Subject: Robot vacuum with two spinning mops

Hello,

Our shop chain wants its own lidar robot vacuum with two spinning mops, for flats with hard floors and some rugs. We expect to sell 60,000 a year. It is a mid-price product, so cost matters in every part, but it must not feel cheap.

It has to go under furniture with 115 mm of clearance, turn on the spot between chair legs 420 mm apart, and weigh no more than 3.8 kg. It should drive at 0.25 m/s or more, cross 10 mm door sills, never fall down stairs, and stop when furniture pushes back with 5 N. Each mop presses on the floor with at least 3 N, and an 8 mm carpet must stay dry.

We will print these ratings on the box: 14.4 V, 60 W, 20 kPa suction, and 2.8 hours on a charge in the quiet setting. It holds at least 200 ml of dust and 75 ml of water. Owners empty the dust from above without tools, and can change the battery with a screwdriver. The battery needs IEC 62133 certification.

The robot reverses into our existing washing station. The station has two sprung charging contacts, 80 mm either side of the centre line and 68.5 mm above the floor, which give 20 V at 1.5 A. Its filling nozzle is on the centre line, 48.4 mm up. Surplus water must fall into the station's tray without running over the mops.

Our plant assembles and tests small appliances. Around it are moulders, die casters, press shops, turners, spring makers, rubber, foam and textile converters, and the usual suppliers of motors, batteries and electronics.

Please send us a design and tell us plainly where it falls short.

Kind regards,
Product management, floor care

**Design reasoning**

**What the rooms ask for**

The furniture and the chair legs set the envelope. The door sill sets the wheels, and the station fixes the rear wall. At an expected 3.4 kg the robot weighs 33 N. With the mops raised and the tank full, the front caster carries little, so each drive wheel takes up to 16 N.

**A round body with its wheels on the middle line**

A square front gives the brush better corners, but at 350 mm wide its corners sweep 2 × 247 = 495 mm, which is too much between the chair legs. A round 350 mm body turns about its own centre. The pads stand 12.6 mm past it at the rear corners, where they reach closer to skirting boards, so the swept circle is 375 mm. The bristles of the side brush reach further still, but they bend.

The lidar must look over the lid, so only a small turret rises to 102.5 mm. The lid lies at 89.5 mm.

**Stacking the dust, water and battery**

The mop gearboxes at the rear reach up to 80.8 mm, just under the shell's deck, so a dust bin cannot lie above them. It goes over the rollers instead, between the wheels, which also makes the air path short. The water tank stands between the mop drives.

The caster is in front, so the centre of mass must lie ahead of the wheels. That puts the 410 g battery ahead of the rollers. Eight 18650 cells, two long and two by two across, make a pack of 135 × 38 × 38 mm. The tank and mops still pull rearward, so a 139 g steel bar (70 × 16 × 16 mm) goes at the front. It is dead mass, and the price of this layout.

**Wheels that keep their grip**

A 70 mm wheel meets the edge of a 10 mm sill 24.5 mm ahead of its axle, so it needs 16 N × 24.5 mm = 0.39 N m. A 50 mm wheel would meet the edge at 53 degrees instead of 44.

A 370 motor with three stages of 12 to 49 teeth (68:1) gives 0.17 N m continuously and 0.7 N m at peak, at 82 rpm or 0.30 m/s. The last stage is 6 mm wide. At peak its teeth carry 0.7 / 0.0147 = 48 N, or about 44 MPa in acetal. At half the width they would see 88 MPa and yield.

The gear case is also the swing arm, pivoted 60 mm ahead of the axle, and it lets the wheel drop 24 mm. A 9 N spring pulls 43.5 mm above the pivot: 9 × 43.5 / 60 = 6.5 N, and the arm's weight brings that to about 8 N at the tyre. With the mops raised this is well below the wheel's load, so the arm rests on its upper stop and the body keeps its height. With them down, the pads take some 10 N and the caster about 8 N. That leaves (33 - 18) / 2 = 7.5 N a wheel, less what the brush deck rests on the floor, so the arm may leave its stop. The wheel runs on two 685 bearings, and the tyre's mid-plane falls within the one deep in the hollow hub.

**Rollers that float**

The brush guard runs 2.2 mm above the floor, so a fixed deck would strike almost any sill. The deck therefore hinges behind the rollers. It rises up to 8.4 degrees: a 40 degree ramp on the guard pushes it up, and the ramp's heel can reach 15 mm above the floor. Where the wheels begin to climb, the guard is then about 10.5 mm up. At 6.4 degrees it would be 8.5 mm, and a narrow sill could rub there. The extra 2 degrees cost the bin 4.6 mm of depth, or about 34 ml.

Two 165 mm rollers turn against each other through two idlers. A 385 motor at 6.1:1 gives 0.045 N m, or 3.2 N at the fin tips. The side brush uses a bought 24:1 gear motor of 0.03 N m.

**Mops that lift themselves**

A 4 N spring and about 1 N of weight press each pad down. At a friction coefficient of 0.5 and a mean radius of 47 mm, the pad needs 0.12 N m. A 370 motor at 58:1 gives 0.2 N m.

A separate lift would add two motors and their drivers, so the mop motor does this work in reverse. A one-way clutch then holds the spindle still, and a cross pin climbs two helical ramps in the last gear. The lead is 36 mm, so 10 mm of lift takes 100 degrees. The spring's 5.8 N and about 1 N of weight ask for 6.8 × 36 / 2π = 39 N mm before friction. Case and base serve both sides; only the gear with the ramps has left and right forms.

**Air and water**

Air rises through a flap into the bin, crosses a filter along the bin's whole rear wall, and passes a flat duct, the fan and a foam muffler to holes in the rear wall. Water enters through a valve at the nozzle's height. A standpipe drains the surplus 146 mm behind the middle, and its tube stands almost 9 mm clear of either pad.

**Materials and processes at 60,000 a year**

This volume pays for injection moulds, so nearly every shaped piece is moulded, with 1.6 to 2 mm walls and 0.6 degrees of draft:
- ABS for the shells, housings and the clear bin.
- PC-ABS for the turret cap and bumper strip.
- Acetal for the loaded gears, and PA6 for the mop gearboxes and small pinions.
- TPE, moulded over the hubs and roller cores.

One cluster gear serves all five gear trains, seven to a robot. Foams and pads are die-cut, pivot pins and axles are cold-headed, roller cores are sawn from square aluminium bar, and the bumper springs are stamped. Motors, fan, lidar, battery, pump, sensors, bearings and clutches are bought.

**Sensing, leads and tubes**

Four cliff sensors look down. The side ones lie 77 mm ahead of the wheel contacts, which leaves a quarter of a second at 0.3 m/s. The front ones lead the caster wheel by only 18 mm, or 0.06 s, for which braking has to be worked out. The bumper moves 4 mm against two leaf springs, and a knock releases one or both of its switches.

The main board lies over the battery. Leads pass both ends of the bin well, and ribs keep them off the wheel arms. Loops follow the arms and the brush deck. Silicone tubes of 4 mm carry the water.

**Building and servicing**

Gearboxes are built first and dropped into the chassis from above. Fan, tank, pump and main board follow. The upper shell, already carrying the lidar and buttons, closes with eight screws from below. Bumper, battery, side brush, pads and bin come last.

The owner lifts off a magnetic lid and takes out the bin. Two tabs free the brush guard, the mop discs pull off their magnets, and four screws open the battery bay.

**Check against the brief**

- Height: met, 102.5 mm.
- Turning between chair legs: met, 375 mm over the pads.
- Mass: 3.4 kg expected; to be weighed.
- Speed: met, 0.30 m/s.
- Sills: to be tested. Torque suffices, but the tyre's blocks must catch a 44 degree edge. The battery pan clears the sill by 1 mm and the raised pads just brush it. Where the wheels begin to climb, the raised brush guard clears the sill by about 0.5 mm.
- Stairs: to be tested. All four sensors lie ahead of the wheels, and a robot falling downstairs can hurt someone. The controller therefore reverses only over floor that they have already seen. The one exception is the station's tray, which the robot finds by its infrared signal. No robot is released before this rule has been tested.
- Bumper force: estimated at 3 to 4 N; to be tested.
- Mop pressure: the springs give 4 N; to be tested, since the wheel springs may lift the body and ease the pads. If they use up the pads' 2 mm of spare travel, they must be weaker.
- Dry carpet: the pads rise 10 mm, less what the wheels sink into the pile; to be tested.
- 14.4 V: met, four cells in series at 3.6 V.
- 60 W: to be tested. With the mops up and the speaker silent, the ratings add up to 60.5 W. With them turning it is 73.5 W. The controller therefore holds the 36 W fan to 35 W with the mops up and to 22 W with them turning, which makes 59.5 W either way. The controller, small sensors and converter losses are still to be added, and taken off the fan's share.
- Suction: missed on our working. The fan is rated at 20 kPa, but its 48 mm wheel at 36,000 rpm has a tip speed of 90 m/s, and 1.2 × 90² is under 10 kPa. We must find a faster fan before tooling starts: 20 kPa takes at least 129 m/s, or over 51,000 rpm with this wheel, before losses. The supplier must prove its rating, and its power has to be worked out against the 60 W.
- Running time: 75 Wh over 2.8 h allows 27 W on average; to be tested. Without the fan, the ratings already make 24.5 W with the mops up and 37.5 W with them turning. If the quiet setting's loads exceed 27 W, the pack must grow.
- Dust: met. The room ahead of the filter is 155 × 56 × 29 mm, or 252 ml; the chimney, the lid's finger wells and the magnet's cup take about 30 ml, which leaves about 220 ml.
- Water: met, about 84 ml between dip tube and standpipe.
- Emptying and battery change: met, by a lift-out bin and four screws.
- IEC 62133: to be certified with the pack's supplier.
- Station: contacts (80 mm either side, 68.5 mm up) and nozzle (48.4 mm up) positions met; 20 V suits the 16.8 V of full cells and the 1.5 A charger; docking to be tested.
- Surplus water: the standpipe clears the pads by almost 9 mm; splashing is to be tested.
- Cost: not costed; parts and moulds must be priced before release.
- Feel: to be judged on first samples.

Other weak spots: the pads leave a 1 mm strip between them, and only gear friction keeps the mop gears from running back when the pads are up. The ramps' 39 N mm is 0.7 N mm at the motor, where friction alone, without current, must be shown to hold it. The PA6 spindles swell in water, with 0.2 mm of play at the tight end of their gears, and 2% on 12 mm is 0.24 mm, so they can bind. They need a plastic that swells less, such as PBT, and then a soak test. In a side knock the bumper strip passes a dropped wheel arm by under 1 mm; the tolerances there have to be added up. There is no wall sensor; its place, and a window for it in the moving bumper, have to be worked out. The model still has the slower fan.

design.py (build123d, millimetres) builds the pieces and their assembly, and ends with product, the parts list, where each made piece names the folder of its shop programs. Its other words: bodies: what moves as one, the first standing still; joins: how the copies of a body hold; joints: a tree, each at 0 in the pose drawn; after: joints that move first; stops: copies that meet at the end of a range; couples: gears, screws, belts and cables; followers: pushed along until they touch; rolls: how it runs on the floor; springs: their two ends; cables: drawn only; order: each copy with the way it comes from, and how far; show: about six seconds of the product at work; along: threaded on before the wire is fixed; bends: pressed aside as the other moves; limbs: a latch, tab or flap that bends as part of its piece; yearly: how many are made in a year; spec: the ratings, loads, sizes and flows of such a product; drives: what moves each axis. Part 1 of 4:

FILE: design.py
"""Round lidar robot vacuum with two spinning mops. The robot faces -y; its left side is +x."""
import functools
import math

from build123d import *
from build123d import SkipClean


# Moulding
WALL, THIN = 2, 1.6
DRAFT, LAND = 0.6, 2.8
SLOPE = math.tan(math.radians(DRAFT))
PILOT, CLEAR, BOSS = 2.3, 3.2, 6.2  # for 2.9 thread-forming screws
SMALL_PILOT, SMALL_CLEAR, SMALL_BOSS = 1.7, 2.5, 4.4  # for 2.2 thread-forming screws
SIDES = (1, -1)  # left, right

# Body
RADIUS, FRONT_RADIUS, LID_RADIUS = 175, 162, 172.6
SKIRT, SEAM, TOP = 21, 85, 89.5
STEP_OUT, STEP_IN = (174, 17.5), (162, 8)  # the slanted step from the rear wall to the front half
FLOOR_UNDER, FLOOR = 23.5, 25.5  # chassis floor
DECK_UNDER, DECK = 82, 84  # top of the upper shell
TURRET = (0, 87)
CAP_RADIUS, CAP_TOP, SLOT_Z = 36.5, 102.5, (90.5, 99.2)
CAP_POSTS, CAP_POST = (-45, 38, 142, 225), 2.2  # angles from +x, width
OPENING, OPENING_TOP = 39, 43
PILL, PILL_Y, BUTTON_X = (52, 16.5), 13.3, 11
BUMPER_END, BUMPER_TRAVEL = ((175, 7.5), (160, -3)), 4
RECESS, RECESS_Z, RECESS_ROUND = 57, (33, 82.5), 11
WINDOW, WINDOW_Z, WINDOW_ROUND = 38, (41, 74), 6
BEZEL_Y, GLASS_Y = -167, -163.5
PANEL, PANEL_Z = 104, (63, 74)
CONTACT_ANGLE, CONTACT_Z, CONTACT = 27.3, 68.5, (46, 3.6, 0.8)
VENT, VENT_Z, VENT_ROWS, VENT_PITCH, VENT_COLUMNS, VENT_ANGLE = 1.9, 27.4, 11, 3, range(-68, 69), 0.685
VENT_FIELD, VENT_STRIP = 132, 12  # half the width of the field, columns in one insert of the mould
SPEAKER_ANGLE, SPEAKER_Z, GRILLE, GRILLE_SLOT, GRILLE_PITCH = 62.8, 52, (12.5, 18, 18, 18, 12.5), 1.4, 3
NOTCH, NOTCH_Z = 36, 83  # finger notch under the lid's rear edge

# Places inside the body
TOWERS, TOWER_TOP = [(s * x, y) for x, y in ((92, -124), (96, -79), (131.5, 99), (36, 156)) for s in SIDES], 70
MAGNETS = [(s * x, y) for x, y in ((108, -98), (104, 84)) for s in SIDES]
WELL, WELL_FLOOR, WELL_DRAFT = (-81, 81, -73, 0), 53.6, 3
INLET, INLET_ROOM = (-31, 31, -30, -17), 5
OUTLET_X, OUTLET_Z, MULLIONS = (-70, 70), (62.5, 67.5), (-35, 0, 35)
WELL_MAGNETS, BIN_LATCH, NICHE, NICHE_FLOOR = [(s * 48, -34) for s in SIDES], 16, -77, 62.5
HARNESS_RIB = (93, -40, 60, 68)  # x, y, length, lower edge
SEAT_RADIUS, SEAT = 47, 80
LIDAR_RADIUS, LIDAR_EAR, LIDAR_EARS, CAP_SCREWS = 28.5, 72, 36, 41.5
PILL_FOOT, TONGUE, KEY_GAP, KEY_TRAVEL = 80.8, (4, 18, 1.2), 0.3, 0.25
PILL_SCREWS, PILL_SEAT = [(s * 9, TONGUE[1] + 3) for s in SIDES], PILL_FOOT - 1.2
BUTTON_BOARD, BUTTON_BOARD_Z, BUTTON_HOLES = (-28, 39, 6, 33), 73.4, [(s * 22, 28) for s in SIDES]
NAV, NAV_Z, NAV_SIZE = (76, 42), 76, (70, 35)
NAV_HOLES = [(NAV[0] + a * 32, NAV[1] + b * 14.5) for a in SIDES for b in SIDES]
BOARD = 1.6
SPRUE_PAD, SHELL_SPRUE, SHELL_TOP, FRONT_CUT = (10, 34), (0, 31), 86, (-12, 78)
STRIP_TOP, STRIP_SCREWS, STRIP_ANGLES, BUMPER_LIP = 23.2, 170.2, (31, 50, 77), 157.5
FINGER, FINGER_D, FINGER_TOP = (68, -137), 5, 46  # posts of the bumper strip
BUMPER_SWING = 1.5  # degrees: a knock from one side turns it about the far post, until its end meets the shell's step
STRIP_RELIEF = (156.5, -65)  # outer front corner of the room that the bumper strip leaves for each wheel arm

# Gears
MODULE, PRESSURE, BACKLASH, SHIFT = 0.6, 20, 0.05, 0.3
Z_PINION, Z_WHEEL, Z_MOP_PINION, Z_MOP, Z_ROLLER, Z_IDLER = 12, 49, 20, 70, 18, 30
WHEEL_FACE, PINION_FACE, AXLE_FACE, GEAR_GAP = 3, 4.5, 6, 0.5
STAGE = MODULE * (Z_PINION + Z_WHEEL) / 2
GEAR_PIN, PIN_FLOOR, GEAR_ROOM = 2, 0.55, 17.8
CASE_DEPTH, ARM_DEPTH, MOTOR_SCREWS, ROLLER_MOTOR_SCREWS = 13.6, 15.6, 8.5, 8

# Drive wheels
WHEEL_D, WHEEL_WIDTH, WHEEL_X, HUB_D, BLOCKS, BLOCK_DEPTH = 70, 20, 125, 60, 20, 2.8
AXLE = (0, WHEEL_D / 2)
ARM_X, HOUSING_X = 136, 110
PIVOT, WHEEL_MOTOR = (-60, 32), (-47, 55)
HORN, HORN_WIDTH, ANCHOR, ANCHOR_TOP = (-54, 75.5), 7.5, (137.5, 42), 78.8
TAIL, TAIL_RADIUS, TAIL_THICK, SHELF = (23, 63.8), 2.2, 8, 4.2  # the arm's stop finger and what it meets
ARM_SCREWS = [(-19, 55), (-55.5, 42), (18, 40)]
FEET, FOOT_Z = [(118, -73), (116.5, 46), (128, 46)], (32, 34.5)
FOOT_PEG, FOOT_PEG_D = (129, -47), 3  # under the motor, where no screwdriver reaches
ARM_OPENING_BACK = 22  # of the floor's opening, which the ear of the arm's cover swings through
DROP_SWITCH, DROP_SEAT = (-20.4, 52), 0.6

# Brush deck
ROLLER_D, ROLLER_LENGTH, ROLLER_Z, ROLLER_Y, ROLLER_SQUARE, FINS = 28.4, 165, 14, (-34.7, -5.3), 5, 5  # the fins press on the floor
DECK_X, DECK_RIM, DECK_ROOF, DECK_TOP, DECK_PIVOT = (-97, 85.5), 4, 32, 44, (34, 37)
DECK_FLOAT, DECK_DROP = 8.4, 1.5  # degrees that it rises, and that it sinks as the fins bend or into a hollow
DECK_SCREWS = [(-42, 34.3), (15.5, 17.1), (-20, 40.3)]
SADDLES, SADDLE_TOP, SADDLE_SPAN = (104.5, -101.4), DECK_PIVOT[1] + 3.3, 6.4
SPOUT_TOP, TOE_X, TOE_Z, TOE_WIDTH, LATCH_X, LATCH_Z, LATCH_WIDTH = 44.5, (-55, 55), 12, 8, (-22, 22), 18.5, 12
GUARD_UNDER, RAMP_HEEL, RAMP_TOP, RAMP_ANGLE = 2.2, -53.5, 14.5, 40
ROLLER_CASE, ROLLER_PIN_FLOOR, ROLLER_SOCKET = 13, 0.8, 4.7

# Mops and side brush
MOP, PAD_D, PAD_Z, CARRIER_D = (67.5, 100), 134, (9, 16), 128
MOP_LIFT, MOP_SPARE = 10, 2  # the pad rises so far above the floor, and follows it so far down
MOP_ANGLE, MOP_LEAD, RAMP_FOOT, CROSS_PIN = 30, 36, 40, 2.5
SPINDLE_D, SPINDLE_Z, SOCKET, MOP_ROOF = 12, (18.5, 57), 8, 79.2
LIFT_PIN, CLUTCH, SLIDER_D, SLIDER_LUG, SPRING_SEAT = (6, 18), (10, 8), 12.3, (21, 3), 68  # the clutch is HF061008
MOP_EARS, NOZZLE = [(-28, 0), (46, 22), (46, -22)], (44, 78)
BRUSH, BRUSH_ANGLE, BRUSH_HUB, BRUSH_Z = (-116, -95), 190, 14, (13, 20.5)
BRUSH_RADIUS, TUFT_TIP = 75, 0.6  # the bristles lie spread on the floor
SLEEVE_END, SLEEVE, TUFT = (36, 6), (5.8, 3.6), (4.4, 1.6)
BRUSH_MOTOR, BRUSH_EARS, BRUSH_EAR_Z = (-96, -103), [(-112, -114), (-79, -110), (-106, -81)], 34

# Other modules
CASTER, CASTER_D, TRAIL, CASTER_SOCKET, CASTER_TOP = (0, -142), 20, 9, 30, 40
BAY, BAY_ROOF, PACK, PACK_Z = (-70, 84, -116, -76.5), 51.5, (135, 38, 38), 13
COVER_SCREWS, PAN_RAMP = [(-81, -84), (94, -97), (-49, -134.5), (49, -134.5)], (-127, -111)
MAIN_BOARD, MAIN_BOARD_Z = (-72, 72, -132, -78), 58
MAIN_HOLES = [(-52, -83), (52, -83), (-52, -127), (52, -127)]
SOCKETS = {  # on the main board: x, y, turn
    **{name: (x, -82.5, 0) for name, x in (("left side cliff", 62), ("roller", 43), ("left mop", 35), ("pump", 27), ("navigation", 14), ("buttons", -12),
                                           ("dock receiver", -24), ("charge", -34), ("right mop", -43), ("right side cliff", -62))},
    **{name: (x, -127.5, 180) for name, x in (("left front cliff", 62), ("carpet", 41), ("left bumper", 29), ("line laser", 14), ("water level", -1),
                                              ("speaker", -14), ("right bumper", -29), ("side brush", -41), ("right front cliff", -62))},
    "battery": (65, -96, 90), "left wheel": (67, -113, 90), "fan": (-67, -96, -90), "right wheel": (-67, -113, -90),
}
BUTTON_SOCKET = (31.5, 15, 90)
WEIGHT, WEIGHT_Y, WEIGHT_Z, WEIGHT_HOLES = (70, 16, 16), -127, 35, 14
LASER_EARS, LASER_Z = [(s * 28, -140) for s in SIDES], 46
CLIFFS, CLIFF = [(155, -90 + s * a) for a in (13.5, 60) for s in SIDES], (17, 8, 14)  # ahead of the caster, and ahead of each wheel
CARPET, CARPET_D = (112, -100), 14
LEAF_ROOT, LEAF, LEAF_HEEL, LEAF_RADIUS = (40.5, -131.4, 41), (26.5, 8, 0.25), 4.5, 2
BUMPER_SWITCH, SWITCH_SEAT = (63.8, -145.5), FLOOR + 3
SWITCH_PINS, SWITCH_PEG, SWITCH_PILOT, SWITCH_THICK = 6.5, 1.9, 1.55, 5.8
BUMPER_RIB, BUMPER_NOSE, BUMPER_RIB_TOP = 76, 8, 76
SPEAKER_BACK = 166.5
FAN, FAN_ANGLE, FAN_RADIUS, FAN_Z, FAN_HUB = (-55, 43), 20, 32, (27.2, 40, 58.3), 18
SPIGOT, SPIGOT_Z = (-32, -6.4, 0, 40), (43.4, 57)
DUCT_POSTS, DUCT_Z = [(-87, 23.5), (-23, 62.5), (37, 32.5)], (60, 70)
HOOD, HOOD_BACK, HOOD_MOUTH, MUFFLER = (-11.5, 80, FLOOR + 0.2, 59.6), 143, 169.4, 5  # as seen from behind, along the fan's spigot
TANK, TANK_Z, TANK_EARS, DIP = (-28, 28, 94, 165), (27, 58), [(s * 33.5, 135) for s in SIDES], (18, 138)
FILL_Z, FILL_NECK, FILL_PORT, OVERFLOW, OVERFLOW_TOP, VALVE_SEAT = 48.4, 171, 7, (0, 146), 54, 7.5
PUMP, PUMP_EARS, PUMP_Z = (32, 50, 47), [(58, 35.5), (58, 64.5)], 33.5
BIN_FLOOR, BIN_RIM, BIN_FLANGE, BIN_LEDGE, CHIMNEY_TOP, FILTER = 54.3, 83.8, 0.7, 68, 66, (-76, 76, -13, -5)
HINGE_X, HINGE_Y, HINGE_WIDTH, KNUCKLE = 66, 2.6, 14, 4.6
NOTCH_FLOOR = BIN_RIM - KNUCKLE / 2 - 0.6  # under the hinges, in the upper shell
LID_OPEN = 270 + WELL_DRAFT  # the bin's lid folds back against the rear wall
LID_GASKET, LID_UNDER = 1.5, BIN_RIM + 1
FLAP_ROOT, FLAP_OPEN = -18, 50  # suction lifts the flap, which throws the dirt away from the filter
FLAP_PEGS, FLAP_PEG, FLAP_HOLE = [(s * 35.5, -16.4) for s in SIDES], 3.1, 2.6
SENSOR_MAGNET, SENSOR_MAGNET_Z = (0, -63.6), (55.3, 65.3)  # level with the main board's Hall switch


# Sketches and features that the pieces share

def polar(r, angle, centre=(0, 0)):
    return centre[0] + r * math.cos(math.radians(angle)), centre[1] + r * math.sin(math.radians(angle))


def bearing_to(a, b):
    return math.degrees(math.atan2(b[1] - a[1], b[0] - a[0]))


def circle_of(r, count, start=0, centre=(0, 0)):
    return [polar(r, start + 360 * k / count, centre) for k in range(count)]


def grown(box, by):
    return box[0] - by, box[1] + by, box[2] - by, box[3] + by


def discs(points, d):
    with BuildSketch() as sketch:
        with Locations(*points):
            Circle(d / 2)
    return sketch.sketch


def disc(d, at=(0, 0)):
    return discs([at], d)


def rect(x0, x1, y0, y1, r=0):
    with BuildSketch() as sketch:
        with Locations(((x0 + x1) / 2, (y0 + y1) / 2)):
            RectangleRounded(abs(x1 - x0), abs(y1 - y0), r) if r else Rectangle(abs(x1 - x0), abs(y1 - y0))
    return sketch.sketch


def rects(points, w, h, r=0):
    return Sketch([rect(x - w / 2, x + w / 2, y - h / 2, y + h / 2, r).face() for x, y in points])


def slot(length, width, at=(0, 0), angle=0):
    with BuildSketch() as sketch:
        with Locations(at):
            SlotOverall(length, width, rotation=angle)
    return sketch.sketch


def hexagon(across_flats):
    with BuildSketch() as sketch:
        RegularPolygon(across_flats / 2, 6, major_radius=False)
    return sketch.sketch


def poly(points):
    """An outline through (x, y) corners; a third number rounds that corner."""
    area = sum(a[0] * b[1] - a[1] * b[0] for a, b in zip(points, points[1:] + points[:1]))
    with BuildSketch() as sketch:
        with BuildLine():
            Polyline(*[p[:2] for p in points[::1 if area > 0 else -1]], close=True)
        make_face()
        for x, y, r in (p for p in points if len(p) == 3):
            fillet(sketch.vertices().sort_by_distance((x, y, 0))[0], r)
    return sketch.sketch


def sector(r0, r1, start, end, centre=(0, 0)):
    middle = (start + end) / 2
    with BuildSketch() as sketch:
        with BuildLine():
            ThreePointArc(*[polar(r1, a, centre) for a in (start, middle, end)])
            Line(polar(r1, end, centre), polar(r0, end, centre))
            ThreePointArc(*[polar(r0, a, centre) for a in (end, middle, start)])
            Line(polar(r0, start, centre), polar(r1, start, centre))
        make_face()
    return sketch.sketch


def wrap(circles, grow=0):
    """The outline of a band round circles (centre, radius), which are listed anticlockwise."""
    ring = [(c, r + grow) for c, r in circles]
    pairs = list(zip(ring, ring[1:] + ring[:1]))
    normals = [bearing_to(a, b) - math.degrees(math.acos((ra - rb) / math.dist(a, b))) for (a, ra), (b, rb) in pairs]
    with BuildSketch() as sketch:
        with BuildLine():
            for k, ((a, ra), (b, rb)) in enumerate(pairs):
                sweep = (normals[k] - normals[k - 1]) % 360
                ThreePointArc(*[polar(ra, normals[k - 1] + sweep * t, a) for t in (0, 0.5, 1)])
                Line(polar(ra, normals[k], a), polar(rb, normals[k], b))
        make_face()
    return sketch.sketch


def bent_strip(start, heading, runs, thick):
    """The side view of a strip that lies to the left of a line; each run is a length, or an angle to the right and a radius."""
    with BuildSketch() as sketch:
        with BuildLine():
            Line(start, polar(thick, heading + 90, start))
            for run in runs:
                if isinstance(run, tuple):
                    angle, radius = run
                    centre = polar(radius, heading - 90, start)
                    for r in (radius, radius + thick):
                        ThreePointArc(*[polar(r, heading + 90 - angle * t, centre) for t in (0, 0.5, 1)])
                    start, heading = polar(radius, heading + 90 - angle, centre), heading - angle
                else:
                    for end in (start, polar(thick, heading + 90, start)):
                        Line(end, polar(run, heading, end))
                    start = polar(run, heading, start)
            Line(start, polar(thick, heading + 90, start))
        make_face()
    return sketch.sketch


def round_pattern(sketch, count):
    return Sketch([sketch.face().rotate(Axis.Z, 360 * k / count) for k in range(count)])


def pad(sketch, z0, z1, draft=DRAFT, mode=Mode.ADD, on=Plane.XY):
    """Extrudes a sketch from z0 to z1 above the plane; with draft it narrows toward z1."""
    prisms = extrude(sketch.faces(), amount=abs(z1 - z0), dir=(0, 0, 1), mode=Mode.PRIVATE, clean=False).solids()
    if draft:
        prisms = [p.draft(p.faces().sort_by(Axis.Z)[1:-1], Plane.XY, draft) for p in prisms]
    prism = Part([on.offset(z0) * (p if z1 > z0 else p.mirror(Plane.XY)) for p in prisms])
    return prism if mode == Mode.PRIVATE else add(prism, mode=mode, clean=False)


def plate(sketch, z0, z1, **how):
    return pad(sketch, z0, z1, 0, **how)


def pocket(sketch, z0, z1, draft=DRAFT, on=Plane.XY):
    return pad(sketch, z0, z1, draft, Mode.SUBTRACT, on)


def pierce(sketch, z0, z1, on=Plane.XY):
    return pocket(sketch, z0, z1, 0, on)


def turned(profile, mode=Mode.ADD, at=(0, 0)):
    """Revolves a profile of (r, z) corners about the vertical through a point."""
    return revolve(Pos(*at) * (Plane.XZ * poly(profile)), Axis((*at, 0), (0, 0, 1)), mode=mode, clean=False)


def bosses(points, root, face, d=BOSS, pilot=PILOT, past=0):
    """Screw bosses from a wall to their seating face; the pilot hole runs past the root by so much."""
    pad(discs(points, d), root, face)
    pocket(discs(points, pilot), face, root - math.copysign(past, face - root))


def seats(points, d, mouth, floor, draft=3):
    """Seats that grip on a straight land at their floor, with a tapered lead-in from the mouth."""
    knee = floor + math.copysign(LAND, mouth - floor)
    pierce(discs(points, d), knee, floor)
    pocket(discs(points, d + 2 * abs(knee - mouth) * math.tan(math.radians(draft))), mouth, knee, draft)


def waisted(points, d, z0, z1):
    """Long bores, cored from both ends toward a straight land in the middle."""
    for mouth, way in ((z0, 1), (z1, -1)):
        seats(points, d, mouth, (z0 + z1 + way * LAND) / 2, DRAFT)


def switch_holes(centre, angle):
    """A microswitch's two holes: one takes a peg, the other a screw."""
    return circle_of(SWITCH_PINS / 2, 2, angle, centre)


def mirrored(part, plane=Plane.XY):
    with BuildPart() as other:
        add(part)
        mirror(about=plane, mode=Mode.REPLACE)
    return other.part


REARWARD = Plane(origin=(0, 0, 0), x_dir=(-1, 0, 0), z_dir=(0, 1, 0))  # sketches seen from behind; Plane.XZ faces forward
SPEAKER_PLANE = REARWARD.rotated((0, 0, SPEAKER_ANGLE))


# Upper shell, lid and turret

def rear_half(inset=0):
    """The plan of what lies behind the slanted steps."""
    (x1, y1), (x0, y0) = STEP_OUT, STEP_IN
    rise = (y1 - y0) / (x1 - x0)
    side = [(x, y0 + (x - x0) * rise + inset * math.hypot(1, rise)) for x in (150, 190)] + [(190, 190)]
    return poly(side + [(-x, y) for x, y in side[::-1]])


def wall_radius(z):
    return RADIUS - (z - SKIRT) * SLOPE


@functools.cache
def rear_form(inset=0):
    """The rear wall's outside as a solid of revolution, or the room inside it."""
    low, high = SKIRT - inset, DECK_UNDER if inset else SEAM
    crown = (wall_radius(SEAM) - 1.4 - inset * 0.6, high)
    with BuildPart() as form:
        turned([(0, low), (wall_radius(low) - inset, low), (wall_radius(79) - inset, 79, 20), crown, (0, high)])
    return form.part


@functools.cache
def shell_form(inset=0):
    """The upper shell's outside, or the room inside it."""
    low, high = SKIRT - inset, DECK_UNDER if inset else SEAM
    with BuildPart() as form:
        add(rear_form(inset))
        pad(rear_half(inset - 0.4), low - 1, high + 1, mode=Mode.INTERSECT)
        pad(disc(2 * (FRONT_RADIUS + 0.6 - inset)), low, min(high, DECK))
    return form.part


def panel_outline(grow=0):
    return rect(*grown((-PANEL, PANEL, *PANEL_Z), grow), 3 + grow)


def vent_column(k):
    return polar(RADIUS, 90 - k * VENT_ANGLE)


def vent_pins(columns):
    """The cores of the staggered exhaust holes: they lie along +y, narrowed so that their mouths come out regular."""
    corners, pins = circle_of(VENT / 2, 4), []
    for k in columns:
        x, y = vent_column(k)
        for z in (VENT_Z + row * VENT_PITCH for row in range(k % 2, VENT_ROWS, 2)):
            if math.dist((x, z), (0, FILL_Z)) > FILL_PORT:
                mouth = Wire.make_polygon([(x + u * y / RADIUS, y - 6, z + v) for u, v in corners])
                pins.append(Solid.extrude(Face(mouth), (0, 8, 0)))
    return pins


def niche(grow=0):
    """Room in the bin well for the latch of the bin's lid."""
    return rect(*grown((-BIN_LATCH / 2 - 2.7, BIN_LATCH / 2 + 2.7, NICHE, WELL[2] + 4), grow), 0.6 + grow)


def hinge_notches():
    return rects([(s * HINGE_X, HINGE_Y - 1.6) for s in SIDES], HINGE_WIDTH + 2, KNUCKLE + 4.6, 0.6)


@functools.cache
def shell_blank():
    """The upper shell without its exhaust holes."""
    with BuildPart() as shell:
        add(shell_form())
        add(shell_form(WALL), mode=Mode.SUBTRACT)
        pocket(rect(-180, 180, -180, FRONT_CUT[0]), SKIRT - 1, FRONT_CUT[1])  # the bumper takes the wall's place
        pierce(disc(2 * 170.8), SEAM, DECK)
        pierce(rect(-NOTCH, NOTCH, 160, 180) - disc(2 * 170.8), SEAM, NOTCH_Z)
        pierce(panel_outline(), 120, 180, REARWARD)
        # Bin well
        pad(rect(*grown(WELL, WALL), 8), DECK, WELL_FLOOR - WALL, WELL_DRAFT)
        pad(niche(THIN), DECK_UNDER, NICHE_FLOOR - THIN)
        pocket(rect(*WELL, 6), DECK, WELL_FLOOR, WELL_DRAFT)
        pocket(niche(), DECK, NICHE_FLOOR)
        pocket(hinge_notches(), DECK, NOTCH_FLOOR)
        plate(discs(WELL_MAGNETS, 9), WELL_FLOOR - WALL, WELL_FLOOR - 4.4)
        pierce(discs(WELL_MAGNETS, 6.1), WELL_FLOOR, WELL_FLOOR - 3)
        pierce(rect(*grown(INLET, INLET_ROOM), 3.4 + INLET_ROOM), WELL_FLOOR, WELL_FLOOR - WALL)
        pocket(rect(OUTLET_X[0] - 5.5, OUTLET_X[1] + 5.5, WELL[3] - 4, WELL[3] + 4), WELL_FLOOR - 3, DUCT_Z[1] + 2)
        pocket(disc(FILL_PORT + 4, (0, FILL_Z)), RADIUS + 0.5, RADIUS - 3, 30, REARWARD)  # leads the station's water nozzle in
        # Ribs that keep the harness off the wheel arms
        x, y, length, edge = HARNESS_RIB
        pad(rects([(s * x, y) for s in SIDES], THIN, length), DECK_UNDER, edge)
        # Turret seat
        pad(disc(2 * (SEAT_RADIUS + WALL), TURRET), DECK_UNDER, SEAT - WALL, 3)
        pocket(disc(2 * SEAT_RADIUS, TURRET), DECK, SEAT, 3)
        pierce(disc(2 * LIDAR_RADIUS + 3, TURRET), SEAT, SEAT - WALL)
        bosses(circle_of(LIDAR_EARS, 4, 0, TURRET), SEAT - WALL, LIDAR_EAR, past=WALL)
        bosses(circle_of(CAP_SCREWS, 4, 45, TURRET), SEAT - WALL, SEAT - 5.5, SMALL_BOSS, SMALL_PILOT, past=WALL)
        # Screw bosses and magnet cups
        bosses(TOWERS, DECK_UNDER, TOWER_TOP)
        bosses(BUTTON_HOLES, DECK_UNDER, BUTTON_BOARD_Z + BOARD, SMALL_BOSS + 0.6, SMALL_PILOT)
        bosses(NAV_HOLES, DECK_UNDER, NAV_Z, SMALL_BOSS, SMALL_PILOT)
        plate(discs(MAGNETS, 9), DECK_UNDER, DECK - 4.4)
        pierce(discs(MAGNETS, 6.1), DECK, DECK - 3)
        pierce(slot(PILL[0] + 1, PILL[1] + 1, (0, PILL_Y)), DECK, DECK_UNDER)
        bosses([(x, PILL_Y + y) for x, y in PILL_SCREWS], DECK, SHELL_TOP, SMALL_BOSS, SMALL_PILOT, past=WALL)
        plate(disc(9, SHELL_SPRUE), DECK, SHELL_TOP)  # sprue pad
        pocket(disc(5, SHELL_SPRUE), DECK_UNDER, DECK - 0.5, 10)
        for k, length in enumerate(GRILLE):
            x, y = polar(RADIUS, 90 + SPEAKER_ANGLE)  # the slots are cored along x
            pierce(slot(-length * x / RADIUS, GRILLE_SLOT, (y, SPEAKER_Z + (k - 2) * GRILLE_PITCH)), x - 10, x + 10, Plane.YZ)
    return shell.part


VENT_STRIPS = [VENT_COLUMNS[k:k + VENT_STRIP] for k in range(0, len(VENT_COLUMNS), VENT_STRIP)]


def vent_room(columns):
    """The room that some columns of exhaust holes take."""
    sides = [vent_column(k)[0] for k in (columns[0] - 0.5, columns[-1] + 0.5)]
    return plate(rect(*sides, 100, 190), VENT_Z - VENT_PITCH / 2, VENT_Z + (VENT_ROWS - 0.5) * VENT_PITCH, mode=Mode.PRIVATE)


@functools.cache
def vent_strip(columns):
    with BuildPart() as strip:
        add(shell_blank() & vent_room(columns))
        add(vent_pins(columns), mode=Mode.SUBTRACT)
    return strip.part


def make_upper_shell():
    strips = [vent_strip(columns) for columns in VENT_STRIPS]
    rest = shell_blank() - vent_room(VENT_COLUMNS)
    with BuildPart() as shell, SkipClean():
        add(rest.fuse(*strips, glue=True), clean=False)
    return shell.part


def make_top_lid():
    under = TOP - WALL
    with BuildPart() as lid:
        turned([(0, TOP), (166, TOP, 34), (LID_RADIUS, under - 0.2, 0.8), (LID_RADIUS, SEAM + 0.3), (LID_RADIUS - WALL, SEAM + 0.3),
                (LID_RADIUS - WALL - 0.1, SEAM + 0.7), (165.6, under, 26), (0, under)])
        with BuildSketch() as plan:
            add(rear_half())
            Circle(LID_RADIUS + 0.5, mode=Mode.INTERSECT)
            Circle(FRONT_RADIUS + 0.3)
            fillet(plan.vertices(), 4)
        plate(plan.sketch, DECK, TOP + 1, mode=Mode.INTERSECT)
        plate(disc(2 * 151.9), under, under - 0.5)
        plate(disc(2 * OPENING_TOP + 3, TURRET), under, under - 1.2)
        turned([(0, DECK), (OPENING, DECK), (OPENING, TOP - 1.3), (OPENING_TOP, TOP), (0, TOP)], Mode.SUBTRACT, TURRET)
        pierce(slot(PILL[0] + 0.6, PILL[1] + 0.6, (0, PILL_Y)), TOP, DECK)
        # Ribs and magnet seats
        plate(disc(2 * 152.5) - disc(2 * 151.3), under, under - 3)
        plate(rects([(s * 92, 0) for s in SIDES], 1.2, 241.6), under, under - 3)
        pad(discs(MAGNETS, 8.8), under, DECK)
        pierce(discs(MAGNETS, 6.1), DECK, DECK + 3)
    return lid.part


def scan_window(start, end, far=45):
    """The wedge between two posts of the turret cap."""
    half = math.radians(end - start) / 2
    facing = REARWARD.rotated((0, 0, (start + end) / 2 - 90))
    widths = {d: d * math.tan(half) - CAP_POST / 2 / math.cos(half) for d in (12, far)}
    return loft([facing.offset(d) * rect(-w, w, *SLOT_Z, 1.2) for d, w in widths.items()], ruled=True, mode=Mode.PRIVATE)


SCAN_WINDOWS = list(zip(CAP_POSTS, CAP_POSTS[1:] + (CAP_POSTS[0] + 360,)))
CAP_ROOM = [(0, SEAT), (CAP_RADIUS - 2.3, SEAT), (CAP_RADIUS - 2.6, CAP_TOP - WALL, 0.8), (0, CAP_TOP - WALL)]


def make_turret_cap():
    with BuildPart() as cap:
        turned([(0, SEAT), (SEAT_RADIUS - 0.5, SEAT), (SEAT_RADIUS - 0.5, SEAT + WALL), (CAP_RADIUS + 0.2, SEAT + WALL),
                (CAP_RADIUS - 0.1, CAP_TOP, 0.8), (0, CAP_TOP)])
        turned(CAP_ROOM, Mode.SUBTRACT)
        add([scan_window(*angles) for angles in SCAN_WINDOWS], mode=Mode.SUBTRACT)
        pierce(discs(circle_of(CAP_SCREWS, 4, 45), SMALL_CLEAR), SEAT, SEAT + WALL)
    return cap.part


def make_button_pill():
    """Hangs on a thin tongue, which bends and twists, so that each end presses its own switch."""
    width, root, thick = TONGUE
    with BuildPart() as pill:
        pad(slot(PILL[0] + 0.15, PILL[1] + 0.15), PILL_FOOT, TOP)
        chamfer(pill.faces().sort_by(Axis.Z)[-1].edges(), 0.3)
        # Tongue, its pad and the upper stop
        plate(rect(-width / 2, width / 2, -10, root) + rect(-12, 12, root, root + 6, 1), PILL_FOOT, PILL_FOOT + thick)
        pad(discs(PILL_SCREWS, SMALL_BOSS + 0.6), PILL_FOOT, PILL_SEAT)
        pierce(discs(PILL_SCREWS, SMALL_CLEAR), PILL_SEAT, PILL_FOOT + thick)
        pocket(slot(PILL[0] - 2.6, PILL[1] - 2.6), PILL_FOOT, TOP - 1.5)
        pad(discs([(s * BUTTON_X, 0) for s in SIDES], 2.4), TOP - 1.5, BUTTON_BOARD_Z + BOARD + 5.1 + KEY_GAP)
    return pill.part


def wall_layer(outer, inner):
    """The layer of the rear wall that lies between two depths under its outside."""
    return [(wall_radius(z) - depth, z) for depth, z in ((outer, SKIRT), (outer, TOP), (inner, TOP), (inner, SKIRT))]


CONTACT_FACE, CONTACT_FLAT, CONTACT_BEND, CONTACT_LEG, CONTACT_TAB = wall_radius(CONTACT_Z - CONTACT[1] / 2), 1, 0.8, 0.65, 2.5
CONTACT_ARC = math.degrees((CONTACT[0] / 2 - CONTACT[2] - CONTACT_BEND - CONTACT_FLAT) / CONTACT_FACE)
CONTACT_RUNS = [(CONTACT_ARC, CONTACT_FACE), CONTACT_FLAT, (90 - CONTACT_ARC, CONTACT_BEND)]  # from the middle to one leg
CONTACT_SLOTS = [polar(CONTACT_FACE - WALL / 2, 90 - CONTACT_ANGLE + s * math.degrees((CONTACT[0] - CONTACT[2] + 0.2) / 2 / CONTACT_FACE))[0] for s in SIDES]


def make_rear_panel():
    def patch(outline, *depths):
        return turned(wall_layer(*depths), Mode.PRIVATE) & plate(outline, 100, 180, mode=Mode.PRIVATE, on=REARWARD)

    with BuildPart() as panel:
        add(patch(panel_outline(-0.15), 0, WALL + 1))
        add(patch(panel_outline(2.5), WALL + 0.1, WALL + THIN))  # flange behind the wall
        add(patch(panel_outline(-1.8), WALL, 2 * WALL + 1), mode=Mode.SUBTRACT)
        pierce(rects([(s * x, CONTACT_Z) for x in CONTACT_SLOTS for s in SIDES], 2.5, CONTACT[1] + 0.3), 120, 180, REARWARD)  # for the contacts' legs
    return panel.part


def contact_strip(*leg):
    """Curved about the z axis, on the +y side; both ends turn in through the panel."""
    _, width, thick = CONTACT
    with BuildPart() as contact:
        plate(bent_strip((0, CONTACT_FACE), 0, CONTACT_RUNS + list(leg), thick), -width / 2, width / 2)
        mirror(about=Plane.YZ)
    return contact.part


def make_charging_contact():
    """Its legs are clinched behind the panel, and one of them is the lead's solder tag."""
    return contact_strip(CONTACT_LEG, (90 + CONTACT_ARC, CONTACT_BEND), CONTACT_TAB)


# Bumper

BUMPER_SKIN = [(RADIUS, SKIRT), (wall_radius(TOP), TOP - 0.3, 6), (168.2, TOP - 0.3)]
STRIP_HOLES = [polar(STRIP_SCREWS, -90 + s * a) for a in STRIP_ANGLES for s in SIDES]
BUMPER_ROOM = [(0, SKIRT), (RADIUS - WALL, SKIRT), (wall_radius(TOP) - WALL, TOP - 2.3, 3.4), (168.9, TOP - 2.3), (166.5, DECK + 0.3), (0, DECK + 0.3)]


def recess_outline(grow=0):
    return rect(*grown((-RECESS, RECESS, *RECESS_Z), grow), RECESS_ROUND + grow)


def window_outline(grow=0):
    return rect(*grown((-WINDOW, WINDOW, *WINDOW_Z), grow), WINDOW_ROUND + grow)


def make_bumper():
    (x1, y1), (x0, y0) = BUMPER_END
    side = [(x, y0 + (x - x0) * (y1 - y0) / (x1 - x0) + 0.4) for x in (155, 180)] + [(180, -180)]
    with BuildPart() as bumper:
        turned([(BUMPER_LIP, SKIRT), *BUMPER_SKIN, (165.8, DECK + 2.4), (BUMPER_LIP, DECK + 2.4)])
        turned(BUMPER_ROOM, Mode.SUBTRACT)
        pad(poly(side + [(-x, y) for x, y in side[::-1]]), SKIRT - 1, TOP + 1, mode=Mode.INTERSECT)
        # Columns for the strip's screws
        for hole in STRIP_HOLES:
            outward = bearing_to((0, 0), hole)
            column = pad(slot(9, SMALL_BOSS + 0.8, polar(1.9, outward, hole), outward), TOP, STRIP_TOP, mode=Mode.PRIVATE)
            add(column & turned(BUMPER_ROOM, Mode.PRIVATE))
        pierce(discs(STRIP_HOLES, SMALL_PILOT), STRIP_TOP, STRIP_TOP + 8)
        pierce(recess_outline(), 150, 180, Plane.XZ)
    return bumper.part


def bezel_dish():
    """The surface from the bumper's skin down to the flat window."""
    def rim(outline, depth):
        edges = outline.wire().edges().sort_by(lambda e: bearing_to((0, sum(WINDOW_Z) / 2), tuple(e @ 0.5)) % 360)
        runs = [[e @ (k / 4) for k in range(5)] for e in edges]
        return Wire([Spline(*[(p.X, depth(p), p.Y) for p in run]) for run in runs])

    skin = rim(recess_outline(-0.15), lambda p: -math.sqrt(wall_radius(p.Y) ** 2 - p.X ** 2))
    mouth = rim(window_outline(), lambda p: BEZEL_Y)
    return Shell.make_loft([skin, mouth], ruled=True)


def make_window_bezel():
    with BuildPart() as bezel:
        # Flange behind the bumper's skin
        turned(wall_layer(WALL + 0.1, WALL + THIN))
        flange = (recess_outline(2.5) - recess_outline(-1.6)) & rect(-70, 70, 0, RECESS_Z[1] - RECESS_ROUND)
        plate(flange, 150, 180, mode=Mode.INTERSECT, on=Plane.XZ)
        extrude(bezel_dish().faces(), amount=2.8, dir=(0, 1, 0))
        plate(window_outline(THIN) - window_outline(0.1), -BEZEL_Y - 0.6, -GLASS_Y, on=Plane.XZ)
    return bezel.part


def make_window():
    with BuildPart() as window:
        plate(window_outline(THIN), -GLASS_Y, -GLASS_Y - 1.5, on=Plane.XZ)
    return window.part


def make_bumper_strip():
    """Closes the bumper under the chassis."""
    fingers = [(s * FINGER[0], FINGER[1]) for s in SIDES]
    side, front = STRIP_RELIEF
    with BuildPart() as strip:
        plate(sector(165, RADIUS - WALL - 0.45, -172.5, -7.5), SKIRT, STRIP_TOP)
        pierce(rect(-side, side, front, 0, 2), SKIRT, STRIP_TOP)  # clears a dropped wheel arm when the bumper swings in
        plate(rects([(x, y - 8) for x, y in fingers], 20, 24, 3) & disc(2 * 168), SKIRT, STRIP_TOP)
        pad(discs(fingers, FINGER_D), STRIP_TOP, FINGER_TOP)
        pocket(discs(fingers, 2), SKIRT, SKIRT + 6)
        pierce(discs(STRIP_HOLES, SMALL_CLEAR), SKIRT, STRIP_TOP)
        pocket(discs(STRIP_HOLES, 4.2), SKIRT, SKIRT + 1, 45)
    return strip.part


def leaf_angle():
    """How far the bumper spring is bent as it lies on its post."""
    heel = (LEAF_ROOT[0] + LEAF_HEEL, LEAF_ROOT[1] - LEAF[2])
    post = FINGER_D / 2 - (LEAF_ROOT[2] - LEAF[1] / 2 - STRIP_TOP) * SLOPE
    return -bearing_to(heel, FINGER) - math.degrees(math.asin(post / math.dist(heel, FINGER)))


def make_bumper_spring():
    """Lies flat on z = 0."""
    length, width, thick = LEAF
    angle = leaf_angle()
    front = [(-LEAF_HEEL, thick), (LEAF_HEEL, thick), polar(length, angle, (LEAF_HEEL, thick))]
    back = [polar(thick, angle - 90, front[2]), (LEAF_HEEL + thick * math.tan(math.radians(angle / 2)), 0), (-LEAF_HEEL, 0)]
    with BuildPart() as leaf:
        plate(poly([front[0], (*front[1], LEAF_RADIUS), front[2], back[0], (*back[1], LEAF_RADIUS + thick), back[2]]), -width / 2, width / 2, on=Plane.XZ)
        pierce(disc(SMALL_CLEAR), 0, thick)
    return leaf.part



def teeth(count, shift=0):
    """An involute outline with a tooth on +x."""
    alpha, pitch = math.radians(PRESSURE), MODULE * count / 2
    base, tip, root = pitch * math.cos(alpha), pitch + MODULE * (1 + shift), pitch - MODULE * (1.25 - shift)

    def half(r):
        rolled = math.acos(min(base / r, 1))
        thick = (math.pi / 2 + 2 * shift * math.tan(alpha)) / count - BACKLASH / (2 * pitch)
        return math.degrees(thick + math.tan(alpha) - alpha - math.tan(rolled) + rolled)

    foot = base if base > root + 0.1 else root
    flank, pitch_angle = (foot, (foot + tip) / 2, tip), 360 / count
    with BuildLine() as tooth:
        ThreePointArc(*[polar(r, -half(r)) for r in flank])
        Line(polar(tip, -half(tip)), polar(tip, half(tip)))
        ThreePointArc(*[polar(r, half(r)) for r in flank[::-1]])
        gap = [polar(foot, half(foot)), polar(root, half(root)), polar(root, pitch_angle - half(root)), polar(foot, pitch_angle - half(foot))]
        Polyline(*(gap if foot > root else gap[1:3]))
    return Face(Wire([edge.rotate(Axis.Z, k * pitch_angle) for k in range(count) for edge in tooth.edges()]))


def meshing(turn, count, centre, other_count, other_centre):
    """How far the other gear is turned so that its teeth lie in this one's gaps."""
    line = bearing_to(centre, other_centre)
    return line + 180 + 180 / other_count - (turn - line) * count / other_count


def pinion(count, shaft):
    with BuildPart() as gear:
        plate(teeth(count, SHIFT), 0, 4)
        pierce(disc(shaft - 0.05), 0, 4)  # pressed on the motor's knurl
        pocket(disc(shaft + 0.5), 4, 3.7, 40)
    return gear.part


def make_wheel_pinion():
    return pinion(Z_PINION, 2)


def make_mop_pinion():
    return pinion(Z_MOP_PINION, 2)


def make_roller_pinion():
    return pinion(Z_PINION, 2.3)


def cluster_gear(face):
    """A wheel with a pinion on it."""
    with BuildPart() as gear:
        plate(teeth(Z_WHEEL, -SHIFT), 0, WHEEL_FACE)
        plate(teeth(Z_PINION, SHIFT), WHEEL_FACE, WHEEL_FACE + face)
        pocket(disc(23) - disc(8), 0, 1, 10)
        pierce(disc(GEAR_PIN + 0.2), 0, WHEEL_FACE + face)
    return gear.part


def make_cluster_gear():
    """All five gear trains use it."""
    return cluster_gear(PINION_FACE)


def make_output_cluster():
    """Its wide pinion drives the axle gear."""
    return cluster_gear(AXLE_FACE + GEAR_GAP)


def make_axle_gear():
    with BuildPart() as gear:
        plate(teeth(Z_WHEEL, -SHIFT), 0, AXLE_FACE)
        pocket(disc(23) - disc(13), AXLE_FACE, 2.4, 10)
        pierce(hexagon(8.04), AXLE_FACE, AXLE_FACE / 2)
        pierce(disc(5.76), 0, AXLE_FACE)
    return gear.part


def make_idler_gear():
    with BuildPart() as gear:
        plate(teeth(Z_IDLER), 0, 3.5)
        pocket(disc(12.5) - disc(6), 3.5, 2, 10)
        pierce(disc(GEAR_PIN + 0.2), 0, 3.5)
    return gear.part


def make_roller_gear():
    """Runs in a ball bearing; its square socket drives a roller, and is tapered so that the roller tilts out."""
    with BuildPart() as gear:
        turned([(0, 0), (4.8, 0), (5.04, 1.2), (5.04, 4), (5.6, 4), (5.7, 5.5), (0, 5.5)])
        plate(teeth(Z_ROLLER), 5.5, 9)
        pad(disc(3.7), 9, 14.4)
        pocket(rects([(0, 0)], ROLLER_SQUARE + 0.8, ROLLER_SQUARE + 0.8), 0, ROLLER_SOCKET, 4)
    return gear.part


# Wheel modules; sketches are in (y, z), and the pieces' own z points outward

ARM_LINE = bearing_to(AXLE, WHEEL_MOTOR)
ARM_SECOND = polar(STAGE, ARM_LINE + math.degrees(math.acos((math.dist(AXLE, WHEEL_MOTOR) - STAGE) / (2 * STAGE))), AXLE)
ARM_FIRST = polar(STAGE, ARM_LINE, ARM_SECOND)
ARM_MOTOR_TURN = bearing_to(WHEEL_MOTOR, ARM_FIRST) + 90
ARM_OUTLINE = [(AXLE, GEAR_ROOM), (WHEEL_MOTOR, 14), (PIVOT, 5.5), (ARM_SECOND, GEAR_ROOM)]
ARM_DROP = bearing_to(PIVOT, TAIL) + math.degrees(math.asin((PIVOT[1] - FLOOR - TAIL_RADIUS) / math.dist(PIVOT, TAIL)))
PLANES = [THIN + GEAR_GAP + k * (WHEEL_FACE + GEAR_GAP) for k in range(3)]  # where the three wheels of a train begin
CLUSTER = WHEEL_FACE + PINION_FACE
HUB_BEARINGS = (-14, THIN - 5)


@functools.cache
def make_left_arm_case():
    """The gear case is the swing arm."""
    finger = [((-6, 58), 7), (TAIL, TAIL_RADIUS)]
    with BuildPart() as case:
        pad(wrap(ARM_OUTLINE), 0, ARM_DEPTH)
        plate(rect(HORN[0] - HORN_WIDTH, HORN[0], 48, HORN[1] + 4, 2), 0, 3)
        pad(wrap(finger), 0, TAIL_THICK)
        pocket(wrap([((-7.4, 59.6), 2.9), ((0.4, 56.6), 1.3), ((16, 62.4), 1)]), TAIL_THICK, 3, 2)
        plate(wrap([((4, 46), 8), ((11, 58), 2)]), 0, 3)
        pocket(wrap(ARM_OUTLINE, -THIN), ARM_DEPTH, THIN)
        pad(disc(15, AXLE), 0, HUB_BEARINGS[0])
        pad(disc(10, PIVOT), THIN, ARM_DEPTH)
        pad(discs(ARM_SCREWS, SMALL_BOSS + 0.2), 0, ARM_DEPTH)
        for centre, top in zip((ARM_FIRST, ARM_SECOND), PLANES):
            pad(disc(5, centre), THIN, top - 0.2)
        for mouth, floor in ((HUB_BEARINGS[0], HUB_BEARINGS[0] + 5), (THIN, HUB_BEARINGS[1])):
            pocket(disc(11.16, AXLE), mouth, floor)  # bearing 685 is bonded in
        pocket(disc(9.8, AXLE), HUB_BEARINGS[1], HUB_BEARINGS[0], 1)
        waisted([PIVOT], 4.94, 0, ARM_DEPTH)
        waisted(ARM_SCREWS, SMALL_PILOT - 0.1, 0, ARM_DEPTH)
        pierce(discs([ARM_FIRST, ARM_SECOND], GEAR_PIN + 0.04), PIN_FLOOR, ARM_DEPTH)
        pierce(disc(6.5, WHEEL_MOTOR), 0, THIN)  # 370 motor face
        pierce(discs(circle_of(MOTOR_SCREWS, 2, ARM_MOTOR_TURN, WHEEL_MOTOR), 3.2), 0, THIN)
        pierce(disc(2.4, (HORN[0] - HORN_WIDTH / 2, HORN[1])), 0, 3)
    return case.part


def make_right_arm_case():
    return mirrored(make_left_arm_case())


def make_left_arm_cover():
    top = ARM_DEPTH + THIN
    with BuildPart() as cover:
        plate(wrap(ARM_OUTLINE, -0.1) + disc(5.6, ARM_SCREWS[2]), ARM_DEPTH, top)
        for centre, end in ((ARM_FIRST, PLANES[0] + CLUSTER), (ARM_SECOND, PLANES[2] + AXLE_FACE)):
            pad(disc(5, centre), ARM_DEPTH, end + 0.2)
        pierce(discs([ARM_FIRST, ARM_SECOND], GEAR_PIN + 0.04), 0, top - PIN_FLOOR)
        pierce(discs(ARM_SCREWS, SMALL_CLEAR), ARM_DEPTH, top)
    return cover.part


def make_right_arm_cover():
    return mirrored(make_left_arm_cover())


def foot_faces(x):
    """Underside and top of a wheel housing's foot, which have draft."""
    return FOOT_Z[0] + (x - HOUSING_X) * SLOPE, FOOT_Z[1] - (x - HOUSING_X) * SLOPE


FOOT_HOLES = [(y, x - HOUSING_X) for x, y in (*FEET, FOOT_PEG)]

def make_left_wheel_housing():
    """Mudguard, pivot sleeve and upper stop of a wheel arm.."""
    guard, reach = WHEEL_D / 2 + 5, ARM_X - HOUSING_X
    stop = TAIL[1] + TAIL_RADIUS - reach * SLOPE
    shelf = poly([(TAIL[0] - 3, stop), (30.6, stop, 1), (30.6, 57.4), (33.6, 57.4), (33.6, stop + SHELF, 2), (TAIL[0] - 3, stop + SHELF)])
    screw, peg = switch_holes(DROP_SWITCH, 90)
    with BuildPart() as housing:
        plate((disc(2 * guard, AXLE) & rect(-23.5, 50, 30, 80)) + rect(-78, 51, FLOOR + 0.5, FOOT_Z[1]) + rect(0, 33.6, 30, stop + SHELF), 0, WALL)
        pad(sector(guard - WALL - 0.2, guard, -12, 124, AXLE), 0, reach - 2.5)
        pad(disc(10.4, PIVOT), 0, reach - 0.3)
        pad(rect(-78, PIVOT[0] - 3, *FOOT_Z), 0, 13)
        pad(rect(PIVOT[0] + 3, FOOT_PEG[1] + 7, *FOOT_Z), 0, reach - 2.5)  # braces the sleeve against the wheel spring, on the chassis's peg
        pad(rect(guard - 1, 51, *FOOT_Z), 0, 22.5)
        pad(shelf, 0, reach + TAIL_THICK)
        # Seat of the wheel's switch
        plate(slot(SWITCH_PINS + SMALL_BOSS, SMALL_BOSS, DROP_SWITCH, 90), 0, -DROP_SEAT)
        plate(disc(SWITCH_PEG, peg), -DROP_SEAT, -DROP_SEAT - 4)
        plate(disc(SMALL_BOSS, screw), WALL, 2 * WALL - 0.2)
        pierce(disc(SWITCH_PILOT, screw), -DROP_SEAT, 2 * WALL)
        pocket(disc(5.2 + 2 * reach * SLOPE, PIVOT), 0, reach)
        pierce(discs(FOOT_HOLES, CLEAR), -FOOT_Z[0] + 1, -FOOT_Z[1] - 1, Plane.XZ)
    return housing.part


def make_right_wheel_housing():
    return mirrored(make_left_wheel_housing())


JOURNAL, HUB_SEAT = 5.003, 4.7  # ground to k5 for bearing 685, which passes over the knurled seat
AXLE_SHANK, AXLE_NECK, AXLE_HEAD = (-21, THIN), PLANES[2] + AXLE_FACE / 2, PLANES[2] + AXLE_FACE
AXLE_PROFILE = [(0, AXLE_SHANK[0]), (HUB_SEAT / 2 - 0.3, AXLE_SHANK[0]), (HUB_SEAT / 2, AXLE_SHANK[0] + 0.6), (HUB_SEAT / 2, HUB_BEARINGS[0]),
                (JOURNAL / 2, HUB_BEARINGS[0] + 0.5), (JOURNAL / 2, AXLE_SHANK[1]), (2.9, AXLE_SHANK[1]), (2.9, AXLE_NECK), (0, AXLE_NECK)]


def make_wheel_axle():
    """Its hexagon head keys the gear."""
    with BuildPart() as axle:
        turned(AXLE_PROFILE)
        plate(hexagon(8), AXLE_NECK, AXLE_HEAD)
    return axle.part


PIVOT_PIN = [(0, -1.7), (3.7, -1.7), (4, -1.4), (4, -0.2), (2.75, -0.2), (2.75, 3), (2.5, 3.6), (2.5, 38.4), (2.2, 39), (0, 39)]


def make_pivot_pin():
    """Runs in the housing's sleeve."""
    with BuildPart() as pin:
        turned(PIVOT_PIN)
    return pin.part


def make_wheel_hub():
    half = WHEEL_WIDTH / 2
    with BuildPart() as hub:
        pad(disc(HUB_D), -half, half, 1)
        pocket(disc(HUB_D - 2 * WALL), half, WALL - half, 1.5)
        pad(round_pattern(rect(9.5, HUB_D / 2 - 1, -0.65, 0.65), 8), WALL - half, 2)  # ribs
        pad(disc(9.4), WALL - half, -3.6)
        plate(disc(6.7), -3.6, -3)
        waisted([(0, 0)], HUB_SEAT - 0.08, -half, -3)
    return hub.part


def make_tyre():
    """Two staggered rows of blocks."""
    pitch, half = 360 / BLOCKS, WHEEL_WIDTH / 2
    with BuildPart() as tyre:
        for way, phase in ((1, 0), (-1, pitch / 2)):
            corners = [polar(WHEEL_D / 2 - sunk, phase + pitch * (k + at)) for k in range(BLOCKS)
                       for sunk, at in ((BLOCK_DEPTH, -0.31), (0, -0.27), (0, 0.27), (BLOCK_DEPTH, 0.31))]
            pad(poly(corners), 0, way * half)
        pocket(disc(HUB_D), -half, half, 1)
    return tyre.part


WHEEL_SPRING, MOP_SPRING = (6.5, 0.7, ANCHOR[1] - 2.2 - HORN[0]), (9.5, 0.6, MOP_ROOF - SPRING_SEAT)  # outside, wire, fitted length


def coil(outside, wire, length):
    with BuildPart() as spring:
        plate(disc(outside) - disc(outside - 2 * wire), 0, length)
    return spring.part


def make_wheel_spring():
    return coil(*WHEEL_SPRING)


def make_mop_spring():
    return coil(*MOP_SPRING)



ROLLERS = [(y, ROLLER_Z) for y in ROLLER_Y]
IDLER_RISE = math.sqrt((MODULE * (Z_ROLLER + Z_IDLER) / 2) ** 2 - ((ROLLER_Y[1] - ROLLER_Y[0] - MODULE * Z_IDLER) / 2) ** 2)
IDLERS = [(sum(ROLLER_Y) / 2 + s * MODULE * Z_IDLER / 2, ROLLER_Z + IDLER_RISE) for s in (-1, 1)]
ROLLER_CLUSTER = polar(MODULE * ((Z_PINION + Z_IDLER) / 2 + SHIFT), 25, IDLERS[1])
ROLLER_MOTOR = polar(STAGE, 28, ROLLER_CLUSTER)
ROLLER_MOTOR_TURN = 28 + 90
ROLLER_OUTLINE = [(ROLLERS[0], 10.8), (ROLLERS[1], 10.8), (DECK_SCREWS[1], 3.2), (DECK_PIVOT, 5), (ROLLER_MOTOR, 16), (DECK_SCREWS[0], 3.2)]
CHAMBER = (ROLLER_Y[0] - 15.7, ROLLER_Y[1] + 15.7)
ROLLER_END = DECK_X[0] + WALL + 4.2  # inner face of the idle bearings
DECK_STOP = (60, -34)
DECK_REST = polar(48, 180 + math.degrees(math.asin((DECK_PIVOT[1] - FLOOR - 2.5) / 48)) - DECK_DROP, DECK_PIVOT)  # stubs that meet the chassis
END_PLAY = 0.2


def shoulder_outline():
    return slot(10.4, 5.4, (DECK_PIVOT[0], DECK_PIVOT[1] - 2.5), 90)


def trunnion(side, on, root):
    """A pivot stub with a shoulder against its saddle, and the stub on which the deck hangs, from an end face of the deck."""
    shoulder = SADDLES[side < 0] - side * (1.5 + END_PLAY) - (DECK_X[1] if side > 0 else 0)
    pad(disc(6, DECK_PIVOT), root, root + side * 8.5, on=on)
    plate(shoulder_outline(), root - side * THIN, shoulder, on=on)
    pad(disc(5, DECK_REST), root, root + side * 7, on=on)
    pocket(disc(2.6, DECK_PIVOT), root + side * 8.5, root, on=on)
    pocket(disc(2, DECK_REST), root + side * 7, root + side, on=on)


def chamber_section(wall):
    front, back = CHAMBER[0] - wall, CHAMBER[1] + wall
    roof = DECK_ROOF - WALL + wall
    return poly([(front, DECK_RIM), (front + 0.3, roof, 15 + wall), (back - 0.3, roof, 15 + wall), (back, DECK_RIM)])


def between_end_plates():
    return pad(rect(DECK_X[0] + WALL - 0.35, DECK_X[1] - WALL + 0.35, -80, 80), DECK_TOP, DECK_RIM, mode=Mode.PRIVATE)


def make_brush_deck():
    x0, x1 = DECK_X
    (ay, az), (by, bz) = DECK_SCREWS[:2]
    lift = math.radians(DECK_FLOAT)
    stop_top = DECK_PIVOT[1] + (WELL_FLOOR - WALL - DECK_PIVOT[1] - (DECK_PIVOT[0] - DECK_STOP[1] + 2) * math.sin(lift)) / math.cos(lift)
    with BuildPart() as deck:
        # End plates: pivot arm, and ears for the gear case
        plate(wrap([((DECK_REST[0], 28.5), 5), (DECK_PIVOT, 5)]) + shoulder_outline(), x0, x0 + WALL, on=Plane.YZ)
        for outline in (poly([(ay - 5, 22), (ay - 4.3, az + 4, 3), (ay + 4.3, az + 4, 3), (ay + 5, 22)]), wrap([((8, bz), 5), ((by, bz), 3.6)])):
            plate(outline, x1 - WALL, x1, on=Plane.YZ)
        add(between_end_plates(), mode=Mode.SUBTRACT)
        plate(chamber_section(WALL), x0, x1, on=Plane.YZ)
        pad(rect(*grown(INLET, THIN), 5), DECK_ROOF - 1, SPOUT_TOP)
        pad(rects([(x, CHAMBER[0] - 2.4) for x in TOE_X], TOE_WIDTH, 2.8), DECK_RIM, TOE_Z)
        pad(rects([(x, CHAMBER[1] + 2.4) for x in LATCH_X], LATCH_WIDTH, 2.8), DECK_RIM, LATCH_Z)
        pad(disc(4.2, DECK_STOP), DECK_ROOF, stop_top)
        room = plate(chamber_section(0), x0, x1, mode=Mode.PRIVATE, on=Plane.YZ)
        add(room & pad(rect(x0 + WALL, x1 - WALL, -80, 80), DECK_RIM, DECK_ROOF, mode=Mode.PRIVATE), mode=Mode.SUBTRACT)
        pocket(rect(*INLET, 3.4), DECK_ROOF - 3, SPOUT_TOP)
        # Seats for the idle bearings, and slots for the driven ends
        pad(rects([(x0 + 3.5, y + s * 5.3) for y in ROLLER_Y for s in SIDES], 5, 1.85), DECK_ROOF - WALL, DECK_RIM + 4)
        pad(rects([(x0 + 3.5, y) for y in ROLLER_Y], 5, 2), DECK_ROOF - WALL, ROLLER_Z + 4.5)
        pocket(rects([(x1 - 1, y) for y in ROLLER_Y], 4, 8.6), DECK_RIM, ROLLER_Z + 4.3)
        pierce(discs(ROLLERS, 13.5), x1 - 0.4, x1, Plane.YZ)  # clears the bearings' inner rings
        trunnion(-1, Plane.YZ, x0)
        pierce(discs(DECK_SCREWS[:2], SMALL_CLEAR), x1 - WALL, x1, Plane.YZ)
    return deck.part


def make_roller_case():
    with BuildPart() as case:
        pad(wrap(ROLLER_OUTLINE), 0, ROLLER_CASE)
        pocket(wrap(ROLLER_OUTLINE, -THIN), ROLLER_CASE, THIN)
        pad(discs(ROLLERS, 19), THIN, 5)
        pad(discs(IDLERS, 5), THIN, 5.3)
        pad(disc(5, ROLLER_CLUSTER), THIN, 4.8)
        pad(discs(DECK_SCREWS, SMALL_BOSS + 0.2), THIN, ROLLER_CASE)
        pocket(discs(ROLLERS, 15.14), 0, 4)  # bearings 6700 are bonded in
        pocket(discs(ROLLERS, 13.5), 4, 5, 3)
        pierce(discs([IDLERS[0], ROLLER_CLUSTER], GEAR_PIN + 0.04), 6, ROLLER_PIN_FLOOR)
        seats([IDLERS[1]], GEAR_PIN - 0.08, 6, ROLLER_PIN_FLOOR, 1)
        waisted(DECK_SCREWS, SMALL_PILOT - 0.1, 0, ROLLER_CASE)
        pierce(disc(10.1, ROLLER_MOTOR), 0, THIN)  # 385 motor face
        pierce(discs(circle_of(ROLLER_MOTOR_SCREWS, 2, ROLLER_MOTOR_TURN, ROLLER_MOTOR), 2.8), 0, THIN)
    return case.part


def make_roller_cover():
    top, pins = ROLLER_CASE + THIN, [IDLERS[0], ROLLER_CLUSTER]
    with BuildPart() as cover:
        plate(wrap(ROLLER_OUTLINE, -0.1), ROLLER_CASE, top)
        pad(discs(ROLLERS, 7), ROLLER_CASE, 9.2)
        pad(disc(5, IDLERS[0]), ROLLER_CASE, 9.2)
        pad(disc(5, ROLLER_CLUSTER), ROLLER_CASE, 12.7)
        pad(disc(2.6, polar(-7.2, bearing_to(IDLERS[1], ROLLER_CLUSTER), IDLERS[1])), ROLLER_CASE, 9.2)  # keeps the rear idler on its pin
        pad(discs(pins, 4.6), top, top + 1.4)
        trunnion(1, Plane.XY, top)
        pocket(discs(ROLLERS, 3.9), 9, top)
        pierce(discs(pins, GEAR_PIN + 0.04), 9, top + 0.3)
        pierce(discs(DECK_SCREWS, SMALL_CLEAR), ROLLER_CASE, top)
        pocket(discs(DECK_SCREWS, 4.2), top, top - 1, 45)  # no screw head stands out toward the wheel's encoder
    return cover.part


CORE_ENDS = (ROLLER_END + 1.6, DECK_X[1] + ROLLER_SOCKET - 0.2)


def make_roller_core():
    with BuildPart() as core:
        plate(rects([(0, 0)], ROLLER_SQUARE, ROLLER_SQUARE), *CORE_ENDS)
    return core.part


def make_roller_sleeve():
    """Five helical rubber fins, moulded over the core."""
    body, thick = 7.5, 1.6
    root, tip = math.degrees(math.asin(thick / 2 / body)), math.degrees(math.asin(thick / 2.6 / (ROLLER_D / 2)))
    with BuildSketch() as star:
        with BuildLine():
            for k in range(FINS):
                at, following = 360 * k / FINS, 360 * (k + 1) / FINS
                Polyline(polar(body, at - root), polar(ROLLER_D / 2, at - tip), polar(ROLLER_D / 2, at + tip), polar(body, at + root))
                ThreePointArc(polar(body, at + root), polar(body, (at + following) / 2), polar(body, following - root))
        make_face()
    with BuildPart() as sleeve:
        add(Pos(0, 0, -ROLLER_LENGTH / 2) * Solid.extrude_linear_with_rotation(star.face(), (0, 0, 0), (0, 0, ROLLER_LENGTH), 360 / FINS))
        pierce(rects([(0, 0)], ROLLER_SQUARE, ROLLER_SQUARE), -ROLLER_LENGTH, ROLLER_LENGTH)
    return sleeve.part
